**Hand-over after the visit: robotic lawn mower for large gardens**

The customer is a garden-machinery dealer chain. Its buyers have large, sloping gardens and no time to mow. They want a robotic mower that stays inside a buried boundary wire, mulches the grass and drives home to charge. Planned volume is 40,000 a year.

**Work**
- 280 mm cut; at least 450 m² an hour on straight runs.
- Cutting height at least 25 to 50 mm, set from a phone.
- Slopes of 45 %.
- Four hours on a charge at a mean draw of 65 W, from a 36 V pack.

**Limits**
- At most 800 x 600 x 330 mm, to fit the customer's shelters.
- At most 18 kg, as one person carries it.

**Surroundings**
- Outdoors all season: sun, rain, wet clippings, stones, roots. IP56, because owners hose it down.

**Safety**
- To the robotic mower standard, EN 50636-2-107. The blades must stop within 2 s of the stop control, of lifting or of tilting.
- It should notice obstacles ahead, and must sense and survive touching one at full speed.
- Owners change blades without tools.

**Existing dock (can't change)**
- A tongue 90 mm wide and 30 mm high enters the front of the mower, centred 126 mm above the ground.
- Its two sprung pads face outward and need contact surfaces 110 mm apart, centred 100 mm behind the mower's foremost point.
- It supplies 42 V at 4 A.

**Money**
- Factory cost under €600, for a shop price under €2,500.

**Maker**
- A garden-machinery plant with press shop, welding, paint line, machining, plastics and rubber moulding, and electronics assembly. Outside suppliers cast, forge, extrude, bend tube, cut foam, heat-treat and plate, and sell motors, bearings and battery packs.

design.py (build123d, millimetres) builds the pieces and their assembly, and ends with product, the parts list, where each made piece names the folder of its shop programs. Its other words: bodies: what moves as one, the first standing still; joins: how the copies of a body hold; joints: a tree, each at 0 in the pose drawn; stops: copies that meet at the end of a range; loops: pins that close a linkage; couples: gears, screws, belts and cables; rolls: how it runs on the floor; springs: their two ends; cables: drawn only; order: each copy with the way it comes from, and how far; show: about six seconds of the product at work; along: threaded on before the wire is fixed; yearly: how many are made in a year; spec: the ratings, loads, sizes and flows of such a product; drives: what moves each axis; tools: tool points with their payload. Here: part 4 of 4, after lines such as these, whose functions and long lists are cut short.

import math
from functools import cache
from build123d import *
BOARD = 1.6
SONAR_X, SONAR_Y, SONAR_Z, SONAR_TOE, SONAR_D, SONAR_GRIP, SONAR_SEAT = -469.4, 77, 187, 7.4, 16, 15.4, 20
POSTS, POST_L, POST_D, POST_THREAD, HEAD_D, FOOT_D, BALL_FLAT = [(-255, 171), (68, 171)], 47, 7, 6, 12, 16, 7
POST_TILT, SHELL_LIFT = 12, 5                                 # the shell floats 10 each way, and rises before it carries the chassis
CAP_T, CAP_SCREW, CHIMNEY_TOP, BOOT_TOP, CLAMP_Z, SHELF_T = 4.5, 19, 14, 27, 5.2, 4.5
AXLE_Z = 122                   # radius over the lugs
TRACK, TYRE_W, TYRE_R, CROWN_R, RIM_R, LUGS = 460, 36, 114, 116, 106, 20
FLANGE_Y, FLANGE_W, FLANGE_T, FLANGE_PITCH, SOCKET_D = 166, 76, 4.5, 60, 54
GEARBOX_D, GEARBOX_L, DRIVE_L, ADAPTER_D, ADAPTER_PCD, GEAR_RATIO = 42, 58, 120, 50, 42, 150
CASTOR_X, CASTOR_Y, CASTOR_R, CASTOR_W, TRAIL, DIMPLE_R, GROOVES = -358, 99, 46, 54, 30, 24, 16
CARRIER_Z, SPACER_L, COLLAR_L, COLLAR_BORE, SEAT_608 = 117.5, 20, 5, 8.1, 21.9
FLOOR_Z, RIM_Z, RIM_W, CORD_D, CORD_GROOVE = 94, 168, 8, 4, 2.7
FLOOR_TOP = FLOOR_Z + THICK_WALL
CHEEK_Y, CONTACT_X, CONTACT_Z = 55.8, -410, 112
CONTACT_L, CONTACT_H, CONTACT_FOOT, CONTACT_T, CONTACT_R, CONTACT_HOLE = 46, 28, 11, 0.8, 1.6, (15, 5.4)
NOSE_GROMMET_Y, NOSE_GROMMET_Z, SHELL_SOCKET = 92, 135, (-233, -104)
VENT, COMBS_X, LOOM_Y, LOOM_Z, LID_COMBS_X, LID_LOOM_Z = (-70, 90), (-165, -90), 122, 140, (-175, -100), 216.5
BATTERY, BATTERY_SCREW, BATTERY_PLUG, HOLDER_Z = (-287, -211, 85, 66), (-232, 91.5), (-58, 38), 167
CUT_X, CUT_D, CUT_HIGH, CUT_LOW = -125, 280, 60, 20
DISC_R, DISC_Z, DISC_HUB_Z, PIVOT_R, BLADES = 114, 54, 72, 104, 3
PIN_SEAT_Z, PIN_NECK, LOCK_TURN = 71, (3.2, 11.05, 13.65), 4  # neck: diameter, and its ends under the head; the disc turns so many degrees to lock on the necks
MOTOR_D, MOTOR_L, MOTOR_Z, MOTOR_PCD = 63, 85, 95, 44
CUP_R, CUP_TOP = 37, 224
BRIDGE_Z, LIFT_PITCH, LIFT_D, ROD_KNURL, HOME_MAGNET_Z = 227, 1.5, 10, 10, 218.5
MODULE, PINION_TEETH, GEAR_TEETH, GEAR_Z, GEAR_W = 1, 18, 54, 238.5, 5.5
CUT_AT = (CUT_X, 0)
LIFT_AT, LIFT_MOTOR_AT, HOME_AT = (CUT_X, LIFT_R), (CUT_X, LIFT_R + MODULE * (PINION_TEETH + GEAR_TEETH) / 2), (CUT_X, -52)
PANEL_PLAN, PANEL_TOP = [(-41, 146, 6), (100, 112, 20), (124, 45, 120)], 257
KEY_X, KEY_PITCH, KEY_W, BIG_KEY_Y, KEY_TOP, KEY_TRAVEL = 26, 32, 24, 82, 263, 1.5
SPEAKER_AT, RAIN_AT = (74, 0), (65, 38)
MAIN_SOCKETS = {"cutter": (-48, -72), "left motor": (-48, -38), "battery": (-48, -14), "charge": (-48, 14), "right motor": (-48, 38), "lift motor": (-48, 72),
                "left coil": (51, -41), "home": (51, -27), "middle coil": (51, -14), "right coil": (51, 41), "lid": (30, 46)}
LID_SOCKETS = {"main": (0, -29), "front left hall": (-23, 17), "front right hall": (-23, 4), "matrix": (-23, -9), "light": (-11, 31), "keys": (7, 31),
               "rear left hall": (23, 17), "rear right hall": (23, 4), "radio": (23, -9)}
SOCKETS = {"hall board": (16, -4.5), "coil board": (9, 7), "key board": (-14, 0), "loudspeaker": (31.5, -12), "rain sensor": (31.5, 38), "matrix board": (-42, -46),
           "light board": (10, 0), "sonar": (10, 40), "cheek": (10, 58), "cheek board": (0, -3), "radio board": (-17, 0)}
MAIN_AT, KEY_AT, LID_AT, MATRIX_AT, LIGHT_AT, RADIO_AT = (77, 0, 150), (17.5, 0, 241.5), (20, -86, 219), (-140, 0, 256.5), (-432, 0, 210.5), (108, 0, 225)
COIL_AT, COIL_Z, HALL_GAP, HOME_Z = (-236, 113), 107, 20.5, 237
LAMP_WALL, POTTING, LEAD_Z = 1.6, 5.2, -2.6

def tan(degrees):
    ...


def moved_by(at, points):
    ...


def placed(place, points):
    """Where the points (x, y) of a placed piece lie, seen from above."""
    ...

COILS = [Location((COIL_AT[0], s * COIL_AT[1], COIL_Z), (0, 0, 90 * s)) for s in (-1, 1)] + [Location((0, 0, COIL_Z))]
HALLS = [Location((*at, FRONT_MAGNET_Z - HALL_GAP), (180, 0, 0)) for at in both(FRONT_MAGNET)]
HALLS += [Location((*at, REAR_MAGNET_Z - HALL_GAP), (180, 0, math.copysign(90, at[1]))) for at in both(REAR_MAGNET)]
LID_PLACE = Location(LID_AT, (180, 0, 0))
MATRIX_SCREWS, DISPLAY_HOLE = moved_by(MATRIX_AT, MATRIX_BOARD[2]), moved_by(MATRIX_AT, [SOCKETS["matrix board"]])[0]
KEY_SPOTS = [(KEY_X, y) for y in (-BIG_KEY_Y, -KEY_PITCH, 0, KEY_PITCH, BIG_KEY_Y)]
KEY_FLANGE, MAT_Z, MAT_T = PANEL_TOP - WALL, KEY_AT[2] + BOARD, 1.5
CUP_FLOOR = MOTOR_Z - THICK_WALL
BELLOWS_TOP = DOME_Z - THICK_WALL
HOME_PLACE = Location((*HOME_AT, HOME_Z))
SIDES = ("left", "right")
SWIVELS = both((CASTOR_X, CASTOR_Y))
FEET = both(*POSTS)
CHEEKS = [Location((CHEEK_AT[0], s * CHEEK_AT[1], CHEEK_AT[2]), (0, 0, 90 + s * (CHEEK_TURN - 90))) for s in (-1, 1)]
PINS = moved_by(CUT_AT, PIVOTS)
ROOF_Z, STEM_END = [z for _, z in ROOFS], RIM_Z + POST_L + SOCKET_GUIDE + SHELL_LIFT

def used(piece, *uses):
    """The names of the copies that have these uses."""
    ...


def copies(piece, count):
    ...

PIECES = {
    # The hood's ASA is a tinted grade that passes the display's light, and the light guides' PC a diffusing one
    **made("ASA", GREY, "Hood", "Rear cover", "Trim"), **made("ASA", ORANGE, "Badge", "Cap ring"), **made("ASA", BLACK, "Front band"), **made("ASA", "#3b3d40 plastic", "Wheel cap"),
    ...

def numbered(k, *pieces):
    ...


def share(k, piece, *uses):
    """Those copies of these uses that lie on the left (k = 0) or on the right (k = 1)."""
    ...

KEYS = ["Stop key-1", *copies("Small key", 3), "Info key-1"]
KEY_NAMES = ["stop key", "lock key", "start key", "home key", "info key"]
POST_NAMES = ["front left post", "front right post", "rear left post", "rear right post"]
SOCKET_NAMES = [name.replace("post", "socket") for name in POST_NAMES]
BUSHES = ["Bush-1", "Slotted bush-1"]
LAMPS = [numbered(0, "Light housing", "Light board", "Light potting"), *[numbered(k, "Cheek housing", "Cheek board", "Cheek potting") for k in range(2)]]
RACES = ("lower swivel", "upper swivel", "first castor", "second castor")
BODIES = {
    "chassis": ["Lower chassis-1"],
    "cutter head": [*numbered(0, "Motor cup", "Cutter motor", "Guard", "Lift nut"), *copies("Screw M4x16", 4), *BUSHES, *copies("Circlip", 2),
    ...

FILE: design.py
JOINS = [
    ["Badge-1", "Hood-1", "glue"], ["Battery pad-1", "Battery-1", "glue"], ["Loudspeaker-1", "Panel-1", "glue"], ["Rain sensor-1", "Panel-1", "glue"], ["Light strip-1", "Panel-1", "glue"], ["Vent-1", "Upper chassis-1", "snap"],
    ["Shell socket-1", "Upper chassis-1", "snap"], ["Shell plug-1", "Shell socket-1", "snap"], *[[name, "Lower chassis-1", "snap"] for name in used("Grommet", "nose")],
    *[[name, "Lower chassis-1", "press"] for name in copies("Guide rod", 2)], *[[name, "Motor cup-1", "press"] for name in [*BUSHES, "Lift nut-1"]],
    *[["Blade carrier-1", name, "overmould"] for name in copies("Blade pin", BLADES)], [*used("Lock nut", "disc"), "Hand nut-1", "press"],
    ["Pinion-1", "Lift gearmotor shaft-1", "press"], ["Cross pin-1", "Lift screw-1", "press"], [*used("Bearing 608", "lift"), "Lift bridge-1", "press"], [*used("Bearing 608 inner", "lift"), "Lift screw-1", "press"],
    *[[resin, name, "glue"] for housing, board, resin in LAMPS for name in (housing, board)], *[[f"Circlip-{k + 1}", name, "snap"] for k, name in enumerate(BUSHES)],
    *[[*numbered(k, "Post boot", "Post cap"), "press"] for k in range(4)], *[[*numbered(k, "Boot clamp", "Post boot"), "clamp"] for k in range(4)],
]
HEADS = [[*at, RIM_Z + POST_L] for at in FEET]
JOINTS = [
    {"name": "height", "type": "slide", "on": "chassis", "moves": "cutter head", "at": [*CUT_AT, CUP_TOP], "axis": [0, 0, 1], "range": [CUT_LOW - CUT_HIGH, 0]},
    {"name": "disc", "type": "hinge", "on": "cutter head", "moves": "disc", "at": [*CUT_AT, DISC_HUB_Z], "axis": [0, 0, 1]},
    *[{"name": f"blade {k + 1}", "type": "hinge", "on": "disc", "moves": f"blade {k + 1}", "at": [*at, CUT_HIGH], "axis": [0, 0, 1], "holds_by": "load"} for k, at in enumerate(PINS)],
    {"name": "lift screw", "type": "hinge", "on": "chassis", "moves": "lift screw", "at": [*LIFT_AT, GEAR_Z], "axis": [0, 0, 1]},
    {"name": "lift motor", "type": "hinge", "on": "chassis", "moves": "lift motor", "at": [*LIFT_MOTOR_AT, GEAR_Z], "axis": [0, 0, 1]},
    *[{"name": name, "type": "slide", "on": "chassis", "moves": name, "at": [*at, PANEL_TOP], "axis": [0, 0, 1], "range": [-KEY_TRAVEL, 0], "holds_by": [key, "Key mat-1"]}
      for name, key, at in zip(KEY_NAMES, KEYS, KEY_SPOTS)],
    *[{"name": name, "type": "ball", "on": "chassis", "moves": name, "at": [*at, RIM_Z], "axis": [0, 0, 1], "range": {"tilt": [-POST_TILT, POST_TILT], "lean": [-POST_TILT, POST_TILT], "turn": [-3, 3]}}
      for name, at in zip(POST_NAMES, FEET)],
    # The shell rests on four sockets, each on the head of a post. At each it can rise by SHELL_LIFT, which the Hall board at that corner reads, before it carries the chassis.
    {"name": SOCKET_NAMES[0], "type": "ball", "on": POST_NAMES[0], "moves": SOCKET_NAMES[0], "at": HEADS[0], "axis": [0, 0, 1], "range": {"tilt": [-POST_TILT, POST_TILT], "lean": [-POST_TILT, POST_TILT], "turn": [-1, 1]}},
    {"name": "shell", "type": "slide", "on": SOCKET_NAMES[0], "moves": "shell", "at": HEADS[0], "axis": [0, 0, 1], "range": [0, SHELL_LIFT]},
    *[{"name": name, "type": "slide", "on": "shell", "moves": name, "at": at, "axis": [0, 0, -1], "range": [0, SHELL_LIFT]} for name, at in zip(SOCKET_NAMES[1:], HEADS[1:])],
]
STOPS = [
    *[{"joint": name, "at": at, "between": [key, piece]} for name, key in zip(KEY_NAMES, KEYS) for at, piece in ((0, "Panel-1"), (-KEY_TRAVEL, "Key frame-1"))],
    *[{"joint": name, "at": at, "between": [f"{piece}-{k + 1}", "Shell frame-1"]} for k, name in enumerate(["shell", *SOCKET_NAMES[1:]]) for at, piece in ((0, "Post socket"), (SHELL_LIFT, "Post washer"))],
]
COUPLES = [
    {"follows": "lift screw", "drive": "height", "ratio": -360 / LIFT_PITCH, "between": ["Lift screw-1", "Lift nut-1"]},
    {"follows": "lift motor", "drive": "lift screw", "ratio": -GEAR_TEETH / PINION_TEETH, "between": ["Pinion-1", "Lift gear-1"]},
]
DRIVES = [
    {"joint": "disc", "by": ["Cutter motor-1", "Cutter rotor-1"], "rated": 0.35, "peak": 0.6, "speed": 14400},
    {"joint": "height", "by": ["Lift gearmotor-1", "Lift gearmotor shaft-1"], "rated": 250, "peak": 320, "speed": 1.8},      # the motor could give 500; its bridge limits the current
]
for k, side in enumerate(SIDES):
    s, (x, y) = 2 * k - 1, SWIVELS[k]
    BODIES |= {
        f"{side} wheel": numbered(k, "Wheel", "Tyre", "Wheel cap", "Cap ring", "Drive hub", "Wheel washer", "Wheel nut", "Wheel gearmotor shaft", "Bearing 6001 inner"),
        f"{side} rotor": numbered(k, "Wheel motor rotor"),
        f"{side} swivel": [*numbered(k, "Castor stem"), *share(k, "Bearing 608 inner", *RACES), *[name for piece in ("Stem collar", "Spacer", "Lock nut") for name in share(k, piece, "swivel", "castor")]],
        f"{side} castor": [*numbered(k, "Castor wheel", "Castor cover"), *share(k, "Bearing 608", *RACES[2:]), *share(k, "Screw 2.9", "castors")],
    }
    JOINS += [
        [*numbered(k, "Tyre", "Wheel"), "overmould"], [*numbered(k, "Cap ring", "Wheel"), "snap"], [*numbered(k, "Bearing 6001", "Motor flange"), "press"],
        [*numbered(k, "Bearing 6001 inner", "Wheel gearmotor shaft"), "press"], [*numbered(k, "Shaft seal", "Motor flange"), "press"], [*numbered(k, "Drive hub", "Wheel gearmotor shaft"), "press"],
        *[[name, f"Castor stem-{k + 1}", "glue"] for name in share(k, "Stem collar", "swivel", "castor")],
        *[[name, "Castor carrier-1", "press"] for name in share(k, "Bearing 608", *RACES[:2])], *[[name, f"Castor wheel-{k + 1}", "press"] for name in share(k, "Bearing 608", *RACES[2:])],
        [f"Sensor sleeve-{k + 1}", "Front band-1", "snap"], [*numbered(k, "Ultrasonic sensor", "Sensor sleeve"), "press"],
    ]
    JOINTS += [
        {"name": f"{side} wheel", "type": "hinge", "on": "chassis", "moves": f"{side} wheel", "at": [0, s * TRACK / 2, AXLE_Z], "axis": [0, -1, 0]},
        {"name": f"{side} rotor", "type": "hinge", "on": "chassis", "moves": f"{side} rotor", "at": [0, s * (FLANGE_Y - GEARBOX_L), AXLE_Z], "axis": [0, -1, 0]},
        {"name": f"{side} swivel", "type": "hinge", "on": "chassis", "moves": f"{side} swivel", "at": [x, y, CARRIER_Z], "axis": [0, 0, 1]},
        {"name": f"{side} castor", "type": "hinge", "on": f"{side} swivel", "moves": f"{side} castor", "at": [x + TRAIL, y, CASTOR_R], "axis": [0, -1, 0]},
    ]
    COUPLES.append({"follows": f"{side} rotor", "drive": f"{side} wheel", "ratio": GEAR_RATIO, "between": numbered(k, "Wheel motor rotor", "Wheel gearmotor shaft"), "unit": True})
    DRIVES.append({"joint": f"{side} wheel", "by": numbered(k, "Wheel gearmotor", "Wheel motor rotor"), "rated": 6, "peak": 15, "speed": 235})

UP, DOWN, FRONT, REAR = (0, 0, 1), (0, 0, -1), (-1, 0, 0), (1, 0, 0)


def put(names, way=UP, travel=60):
    return {"put": [names] if isinstance(names, str) else list(names), "from": list(way), "travel": travel}


def group(name, first, *steps):
    return {"group": name, "steps": [{"put": [first] if isinstance(first, str) else first}, *steps]}


def bearing(name):
    return [name, name.replace("-", " inner-")]


def wheel_drive(k):
    """The shaft is pressed into the bearing while a tube backs its inner ring; the seal follows, over a sleeve that covers thread and flats."""
    out, back = (0, 2 * k - 1, 0), (0, 1 - 2 * k, 0)
    return [group(f"{SIDES[k]} gearmotor", numbered(k, "Wheel gearmotor", "Wheel motor rotor", "Wheel gearmotor shaft")),
            group(f"{SIDES[k]} drive", f"Motor flange-{k + 1}", put(bearing(f"Bearing 6001-{k + 1}"), back, 35), put([*share(k, "O-ring", "flange"), *share(k, "Screw seal", "gearbox")], back, 10),
                  put(f"@{SIDES[k]} gearmotor", back, 90), put(share(k, "Screw M4x12", "gearbox"), out, 20), put(f"Shaft seal-{k + 1}", out, 60)),
            put(f"@{SIDES[k]} drive", out, 150), put(share(k, "Screw 4.2", "flange"), out, 20)]


def castor(k):
    left, right, one = (0, -1, 0), (0, 1, 0), lambda piece, use: share(k, piece, use)[0]
    return [group(f"{SIDES[k]} castor wheel", f"Castor wheel-{k + 1}", put(bearing(one("Bearing 608", "first castor")), right, 15), put(one("Spacer", "castor"), left, 45),
                  put(bearing(one("Bearing 608", "second castor")), left, 15)),
            group(f"{SIDES[k]} castor", f"Castor stem-{k + 1}", put(one("Stem collar", "swivel")), put(one("Stem collar", "castor"), left), put(f"@{SIDES[k]} castor wheel", left, 80),
                  put(one("Lock nut", "castor"), left, 20), put(f"Castor cover-{k + 1}", left, 40), put(share(k, "Screw 2.9", "castors"), left, 35))]


def drive_wheel(k):
    out = (0, 2 * k - 1, 0)
    return [group(f"{SIDES[k]} wheel", f"Wheel-{k + 1}", put(f"Tyre-{k + 1}", out, 40)), put(f"Drive hub-{k + 1}", out, 45), put(f"@{SIDES[k]} wheel", out, 60),
            *[put(name, out, 35) for name in numbered(k, "Wheel washer", "Wheel nut", "Wheel cap", "Cap ring")]]


ORDER = [
    {"put": ["Lower chassis-1"]}, put(used("Grommet", "nose"), FRONT, 15), put(copies("Coil board", 3), UP, 90), put(used("Screw 2.9", "coils"), UP, 90), *wheel_drive(0), *wheel_drive(1),
    # Cutter and its lift
    put(copies("Guide rod", 2), UP, 40),
    group("lift gearmotor", ["Lift gearmotor-1", "Lift gearmotor shaft-1"]),
    group("bridge", "Lift bridge-1", put(bearing(*used("Bearing 608", "lift")), UP, 25), put(copies("Bearing washer", 2), UP, 5), put(used("Screw 2.9", "lift bearing"), UP, 15),
          put("Lift screw-1", DOWN, 30), put("@lift gearmotor", DOWN, 90), put(copies("Screw M3x8", 4), UP, 15),
          put("Lift gear-1", UP, 20), put("Cross pin-1", REAR, 20), put("Pinion-1", UP, 15), put(used("Hall board", "home"), UP, 10), put(used("Screw 2.9", "home"), UP, 15)),
    group("cutter motor", ["Cutter motor-1", "Cutter rotor-1"]),
    group("cutter head", "Motor cup-1", put(BUSHES, UP, 35), put(copies("Circlip", 2), DOWN, 10), put("Lift nut-1", DOWN, 20), put(used("Magnet", "cup"), UP, 10),
          put(used("Screw 2.9", "home magnet"), UP, 20), put(used("O-ring", "cup"), UP, 140), put("@cutter motor", UP, 180), put("@bridge", UP, 90)),
    put("@cutter head", UP, 180), put(used("Screw 4.2", "bridge"), UP, 100), put(used("Screw M4x12", "rods"), UP, 25),
    put("Bellows-1", DOWN, 90), put("Bellows ring-1", DOWN, 80), put(used("Screw 4.2", "bellows"), DOWN, 80), put("Guard-1", DOWN, 45), put(copies("Screw M4x16", 4), DOWN, 45), put("Disc hub-1", DOWN, 35),
    group("cutting unit", copies("Blade pin", BLADES), put("Blade carrier-1", UP, 20), put(copies("Blade", BLADES), DOWN, 15),
          {**put("Disc-1", DOWN, 30), "turn": {"at": [*CUT_AT, DISC_HUB_Z], "axis": [0, 0, 1], "angle": -LOCK_TURN}}),
    put("@cutting unit", DOWN, 35), group("hand nut", "Hand nut-1", put(used("Lock nut", "disc"), DOWN, 15)), put("@hand nut", DOWN, 25),
    # Battery and main board
    put("Battery-1", UP, 90), put("Battery pad-1", UP, 30), put("Battery holder-1", UP, 70), put(used("Screw 4.2", "holder"), UP, 75), put("Main board-1", UP, 30), put(used("Screw 2.9", "main"), UP, 20),
    # Castors and charging contacts
    put(copies("Charging contact", 2), DOWN, 40), put(used("Screw 2.9", "contacts"), DOWN, 20), *castor(0), *castor(1),

    group("front axle", "Castor carrier-1", *[put(bearing(name), DOWN, 15) for name in used("Bearing 608", "lower swivel")], put(used("Spacer", "swivel"), UP, 40),
          *[put(bearing(name), UP, 15) for name in used("Bearing 608", "upper swivel")], *[put(f"@{side} castor", DOWN) for side in SIDES], put(used("Lock nut", "swivel"), UP, 20)),
    put("@front axle", DOWN, 70), put(used("Screw 4.2", "carrier"), DOWN, 20),
    # Lid with the control panel and the display
    group("panel", "Panel-1", put(KEYS, DOWN, 35), put("Light strip-1", DOWN, 30), put(["Loudspeaker-1", "Rain sensor-1"], DOWN, 25), put("Key frame-1", DOWN, 25), put("Key mat-1", DOWN, 25), put("Key board-1", DOWN, 20), put(used("Screw 2.9", "keys"), DOWN, 20)),
    group("lid", "Upper chassis-1", put(copies("Vent seal", 2), UP, 15), put(["Vent-1", "Shell socket-1"], UP, 15), put([*used("Hall board", "shell"), "Radio board-1", "Lid board-1"], DOWN, 70),
          put(used("Screw 2.9", "lid", "radio"), DOWN, 75), put("Panel gasket-1", UP, 15), put("@panel", UP, 30), put(used("Screw 4.2", "panel"), DOWN, 90),
          *[put(f"Matrix {piece}-1", UP, 30) for piece in ("gasket", "board", "baffle", "cover")], put(copies("Screw 2.9 long", 4), DOWN, 100)),
    # The lid's own leads are plugged into the lid board while it lies aside; its one long ribbon is plugged into the main board before it is put on.
    put("Cord seal-1", UP, 90), put("@lid", UP, 100), put(used("Screw 4.2", "rim"), UP, 20),
    # Posts and wheels
    *[step for k, name in enumerate(POST_NAMES) for step in (group(name, f"Post-{k + 1}", put(f"Post ball-{k + 1}", DOWN, 15)), put(f"@{name}", UP, 20))],
    put(copies("Post cap", 4), UP, 60), put(used("Screw 4.2", "caps"), UP, 20), put(copies("Post boot", 4), UP, 55), put(copies("Boot clamp", 4), UP, 55), put(copies("Post socket", 4), FRONT, 16),
    *drive_wheel(0), *drive_wheel(1),
    # Shell: it is put on open, so that its four sockets are screwed and its lead is plugged in from above
    *[group(housing, housing, put(board, DOWN, 15), {"put": [resin], "in_place": "poured"}) for housing, board, resin in LAMPS],
    group("front", "Front band-1", put(copies("Sensor sleeve", 2), FRONT, 20), put(copies("Ultrasonic sensor", 2), FRONT, 20), put("Trim-1", UP, 100), put(used("Screw 4.2", "trim"), DOWN, 20),
          *[put(f"@{housing}", UP, 25) for housing, _, _ in LAMPS], put(used("Screw 2.9", "light", "cheeks"), UP, 20), put(["Left light guide-1", "Right light guide-1", "Lens-1"], UP, 90), put(used("Screw 2.9", "guides"), DOWN, 20)),
    group("shell", "Shell frame-1", put(used("Magnet", "front"), DOWN, 15), put(used("Screw 2.9", "front magnets"), DOWN, 20), put("@front", UP, 130), put(used("Screw 4.2", "deck"), UP, 20),
          put("Rear skirt-1", UP, 210), put(used("Screw 4.2", "arch"), UP, 20), put("Bumper-1", FRONT, 200), put(used("Screw 4.2", "nose", "heel"), DOWN, 20)),
    put("@shell", UP, 240), put(copies("Post washer", 4), UP, 10), put(used("Screw 4.2", "sockets"), UP, 20), put("Shell plug-1", UP, 15),
    group("hood", "Hood-1", put("Badge-1", UP, 20)), put("@hood", UP, 180), put(used("Screw 4.2", "hood"), UP, 25), put(used("Screw 4.2", "under hood"), DOWN, 75),
    group("rear cover", "Rear cover-1", put(used("Magnet", "rear"), DOWN, 15), put(used("Screw 2.9", "rear magnets"), DOWN, 20)), put("@rear cover", UP, 120), put(used("Screw 4.2", "cover"), UP, 45),
]


def cable(d, *corners, finish="black rubber", bodies=("chassis", "chassis"), split=0):
    """A cable along straight runs with bends of up to four diameters; its first 'split' points ride on the first of the bodies."""
    p = [Vector(c) for c in corners]
    ways = [(b - a).normalized() for a, b in zip(p, p[1:])]
    room = [(b - a).length / (1 if k in (0, len(p) - 2) else 2) - 0.2 for k, (a, b) in enumerate(zip(p, p[1:]))]
    points = [(p[0], ways[0])]
    for k in range(1, len(p) - 1):
        cut = min(4 * d * tan(ways[k - 1].get_angle(ways[k]) / 2), room[k - 1], room[k])
        points += [(p[k] - ways[k - 1] * cut, ways[k - 1]), (p[k] + ways[k] * cut, ways[k])]
    points.append((p[-1], ways[-1]))
    return {"d": d, "finish": finish, "through": [[bodies[k >= split], [round(v, 1) for v in at], [round(v, 3) for v in way]] for k, (at, way) in enumerate(points)]}


def into_main(socket, z, shift=0):
    """The last two corners of a cable that comes over the main board at height z and drops into a socket."""
    x, y = moved_by(MAIN_AT, [MAIN_SOCKETS[socket]])[0]
    return (x, y + shift, z), (x, y + shift, MAIN_AT[2] + BOARD + 0.5)


def into_lid(socket, z):
    """The same for a cable that comes under the lid board and rises into a socket."""
    x, y = placed(LID_PLACE, [LID_SOCKETS[socket]])[0]
    return (x, y, z), (x, y, LID_AT[2] - BOARD - 0.5)


def along_wall(side, high, start=-195, end=-66):
    """The run of a cable through both combs of a wall, so high above the lowest."""
    return [(x, side * LOOM_Y, LOOM_Z + high) for x in (start, end)]


def along_lid(k, start=-192):
    """The run of the k-th cable through the lid's combs, and its way down to the lid board."""
    return [(x, -LOOM_Y, LID_LOOM_Z - 3 * k) for x in (start, -80)] + [(-55, -LOOM_Y + 3 * k, 201)]


def socket_of(board_at, socket, z, side=1):
    x, y = SOCKETS[socket]
    return board_at[0] + x, board_at[1] + side * y, z


def out_of(place, socket, way, z, reach):
    """The first two corners of a cable that leaves a placed board's socket, at height z over the board's underside."""
    return [(place * Location(Vector(*SOCKETS[socket], z) + Vector(way) * along)).position for along in (0, reach)]


def from_hall(place, reach):
    return out_of(place, "hall board", REAR, BOARD + 2.1, reach)


RED, LAMP_LEADS = "red rubber", LIGHT_AT[2] + LEAD_Z
PACK_PLUG = Vector(BATTERY[1] + 8, BATTERY_PLUG[0], FLOOR_TOP + BATTERY_PLUG[1])
# Rails: pack 36 V (42 V full), 10 A fuse; charged with 4 A from the two contacts through a 5 A fuse, a shunt and a charge switch that blocks both ways.
#   VMOT 36 V, 8 A, behind the power switch, which closes softly: three DRV8412 bridges, each with a shunt.
#   12 V, 3 A, from the pack, so that the bridges go on braking when VMOT is cut: their gates, and a DRV8871 for the lift motor.
#   5 V, 3 A: motor sensors, key and radio boards, and through a resettable fuse each the matrix and the lamps.  3.3 V, 0.5 A: both controllers, accelerometer, stop logic, coil, lid and Hall boards.
#   Both converters are off until the start key or the dock wakes them; the controller then holds them on, and switches the mower off on a long press of the lock key or a low pack.
# Cutter motor (3 A, 5 A peak) and wheel motors (1.1 A, 2.7 A peak): an 8-core cable each, three phases and Hall sensors, to its own bridge.
# Lift motor (limited to 0.32 A) with its encoder: 6 cores.  Three coil boards: 3 cores each.  The lift's Hall board: 4 cores.
# Lid board: a 20-core ribbon to the main board. From it: four Hall boards, matrix, radio and the shell's socket (4 cores each), and the key board (8 cores).
#   Its plugs are keyed by their housings: PH 4-way for the Hall boards (3.3 V), XH 4-way for the matrix, PH 5-way for the radio, 6-way for the lamps, 8-way for the keys.
# Stop key: two switches, a core each, high while all is well. Either one low, or its core broken, clears a latch that only the start key sets again: the latch opens the
#   power switch and shorts every motor's phases through its bridge, without the controller's help. The key board also drives the loudspeaker and reads the rain sensor.
#   A second controller on the main board reads an accelerometer and the shell's Hall boards, and clears the same latch by itself on a lift or a tilt of 35 degrees.
# Light board: 4 cores from the shell's plug; it drives both ultrasonic sensors and both cheek boards (2 cores each). The lamps' leads are soldered and potted.
# The charging leads come with their grommets on, and have ring terminals under the contacts' screws. The other leads end in plugs; only the boards' sockets are drawn
CABLES = [
    *[cable(d, PACK_PLUG + (0, 0, high - 6.5), PACK_PLUG + (17, 0, high - 6.5), *along_wall(-1, high, -186), (-50, -100, 170 + high), (0, -14 + y, 172 + high), *into_main("battery", 172 + high, y), finish=finish)
      for d, y, high, finish in ((3, 4, 3.6, RED), (3, -4, 6.7, "black rubber"), (1.5, 0, 9.1, "white rubber"))],
    *[cable(4, (CONTACT_X + CONTACT_L / 2, s * (CHEEK_Y + 5), CONTACT_Z - 0.4), (-372, s * (CHEEK_Y + 5), CONTACT_Z - 0.4), (-358, s * 66, 130), (-340, s * 74, 131), (-320, s * NOSE_GROMMET_Y, NOSE_GROMMET_Z),
            (-274, s * NOSE_GROMMET_Y, NOSE_GROMMET_Z), (-252, s * 104, 137), (-220, s * 104, LOOM_Z), *along_wall(s, 0), (-45, s * 100, 162), (-4, 14 + s * 6, 168), *into_main("charge", 172, s * 2), finish=finish)
      for s, finish in ((1, RED), (-1, "black rubber"))],
    *[cable(5, (-10, s * (FLANGE_Y - DRIVE_L), AXLE_Z + 8), (-10, s * 27, AXLE_Z + 8), (-12, s * 38, 186), *into_main(f"{side} motor", 186)) for s, side in zip((-1, 1), SIDES)],
    cable(5, (CUT_X - 20, 0, MOTOR_Z + MOTOR_L), (CUT_X - 20, 0, 196), (CUT_X - 4, 26, 204), (CUT_X + 27, 2, 212), (CUT_X + 4, -24, 220), (CUT_X - 22, -4, 232), (CUT_X - 4, 14, 243), (-72, -36, 242), (-52, -60, 190),
          *into_main("cutter", 188), bodies=("cutter head", "chassis"), split=2),
    cable(4, (*LIFT_MOTOR_AT, BRIDGE_Z - 74), (*LIFT_MOTOR_AT, 132), (-38, 88, 132), (-34, 78, 180), *into_main("lift motor", 180)),
    *[cable(3, *out_of(place, "coil board", UP, BOARD + 0.5, LOOM_Z + 11.5 - COIL_Z - BOARD - 0.5), *along_wall(s, 11.5, end=-30), (10, s * 114, 178), (95, s * 108, 178), *into_main(f"{side} coil", 178))
      for s, side, place in zip((-1, 1), SIDES, COILS)],
    cable(3, *out_of(COILS[2], "coil board", UP, BOARD + 0.5, 73), *into_main("middle coil", 180)),
    cable(2.5, *from_hall(HOME_PLACE, 22), (-72, -78, 226), (-60, -86, 182), (60, -56, 180), *into_main("home", 180)),
    # The ribbon lies in three folds, and lets the lid stand beside the chassis
    cable(1, *into_lid("main", 206)[::-1], (62, 85, 204), (62, 85, 195), (85, -85, 195), (85, -85, 186), *into_main("lid", 186), finish="grey rubber"),
    cable(2.5, *from_hall(HALLS[1], 40), (-205, 104, 200), (-205, -100, 200), (-205, -LOOM_Y, LID_LOOM_Z), *along_lid(0)[1:], *into_lid("front right hall", 201)),
    cable(2.5, *from_hall(HALLS[0], 44), (-198, -LOOM_Y, LID_LOOM_Z - 3), *along_lid(1)[1:], *into_lid("front left hall", 201)),
    cable(2.5, (*SHELL_SOCKET, ROOF_Z[0] - 7), (*SHELL_SOCKET, 160), (-194, -112, 160), *along_lid(2), *into_lid("light", 201)),
    cable(2.5, (*DISPLAY_HOLE, MATRIX_AT[2] - 0.5), (*DISPLAY_HOLE, 222), *along_lid(3, -140), *into_lid("matrix", 201)),
    cable(2.5, *from_hall(HALLS[2], 18), (92, -70, 203), *into_lid("rear left hall", 203)),
    cable(2.5, *from_hall(HALLS[3], 18), (112, 40, 208), (70, -50, 208), *into_lid("rear right hall", 203)),
    cable(2.5, socket_of(RADIO_AT, "radio board", RADIO_AT[2] + 2.4), (72, 0, RADIO_AT[2] + 2.4), (62, -30, 212), *into_lid("radio", 203)),
    cable(3.5, socket_of(KEY_AT, "key board", KEY_AT[2] - 0.5), socket_of(KEY_AT, "key board", 200), (2, -62, 197), *into_lid("keys", 197)),
    cable(4, socket_of(LIGHT_AT, "light board", LAMP_LEADS), (-385, 0, LAMP_LEADS), (-345, 30, 216), (-295, -30, 236), (*SHELL_SOCKET, 242), (*SHELL_SOCKET, ROOF_Z[0] + 32), bodies=("shell", "chassis"), split=2),
    *[cable(2.5, (SONAR_X + 15, s * (SONAR_Y - 2), SONAR_Z - 0.6), (-440, s * (SONAR_Y - 4), SONAR_Z - 1), (-388, s * 44, SONAR_Z), (-388, s * SOCKETS["sonar"][1], LAMP_LEADS), socket_of(LIGHT_AT, "sonar", LAMP_LEADS, s),
            bodies=("shell", "shell")) for s in (-1, 1)],
    *[cable(2.5, socket_of(LIGHT_AT, "cheek", LAMP_LEADS, s), (-372, s * SOCKETS["cheek"][1], LAMP_LEADS), *out_of(place, "cheek board", (0, -1, 0), LEAD_Z, 39)[::-1], bodies=("shell", "shell")) for s, place in zip((-1, 1), CHEEKS)],
    *[cable(1, (SPEAKER_AT[0], y, KEY_FLANGE - 5), (SPEAKER_AT[0], y, KEY_AT[2] - 2.2), socket_of((KEY_AT[0], y), "loudspeaker", KEY_AT[2] - 2.2), finish=finish) for y, finish in ((0.7, RED), (-0.7, "black rubber"))],
    cable(2, (*RAIN_AT, KEY_FLANGE - 4), (*RAIN_AT, KEY_AT[2] - 2.2), socket_of(KEY_AT, "rain sensor", KEY_AT[2] - 2.2)),
]

product = {
    "name": "Robotic lawn mower",
    "yearly": 40000,
    "pieces": PIECES,
    "bodies": BODIES,
    "joins": JOINS,
    "joints": JOINTS,
    "stops": STOPS,
    "loops": [{"type": "ball", "between": [socket, post], "at": at, "axis": [0, 0, 1]} for socket, post, at in list(zip(SOCKET_NAMES, POST_NAMES, HEADS))[1:]],
    "couples": COUPLES,
    # The boots centre the shell; the bellows only seals, and stands here because it stretches
    "springs": [{"copy": "Bellows-1", "from": ["chassis", [*CUT_AT, BELLOWS_TOP]], "to": ["cutter head", [*CUT_AT, CUP_FLOOR - 2]]},
                *[{"copy": f"Post boot-{k + 1}", "from": ["chassis", [*at, RIM_Z + CAP_T]], "to": [name, [*at, RIM_Z + BOOT_TOP]]} for k, (name, at) in enumerate(zip(POST_NAMES, FEET))]],
    "rolls": {"along": [-1, 0, 0], "wheels": [[f"{side} {part}", f"{piece}-{k + 1}"] for k, side in enumerate(SIDES) for part, piece in (("wheel", "Tyre"), ("castor", "Castor wheel"))]},
    "drives": DRIVES,
    "tools": [{"on": "Disc-1", "at": [*CUT_AT, CUT_HIGH], "payload_kg": 0}],
    "cables": CABLES,
    "order": ORDER,
    "show": [{"light": True, "seconds": 0.5}, {"move": {"height": -30, "disc": 720}, "seconds": 1.5}, {"move": {"roll": 500, "disc": 3600}, "seconds": 2.5, "steady": True}, {"move": {"height": 0, "disc": 4320}, "seconds": 1.5}],
    "spec": {"size": [705, 525, 291], "grams": 16000, "volts": 36, "watts": 65, "ip": 56, "run_hours": 4},
}
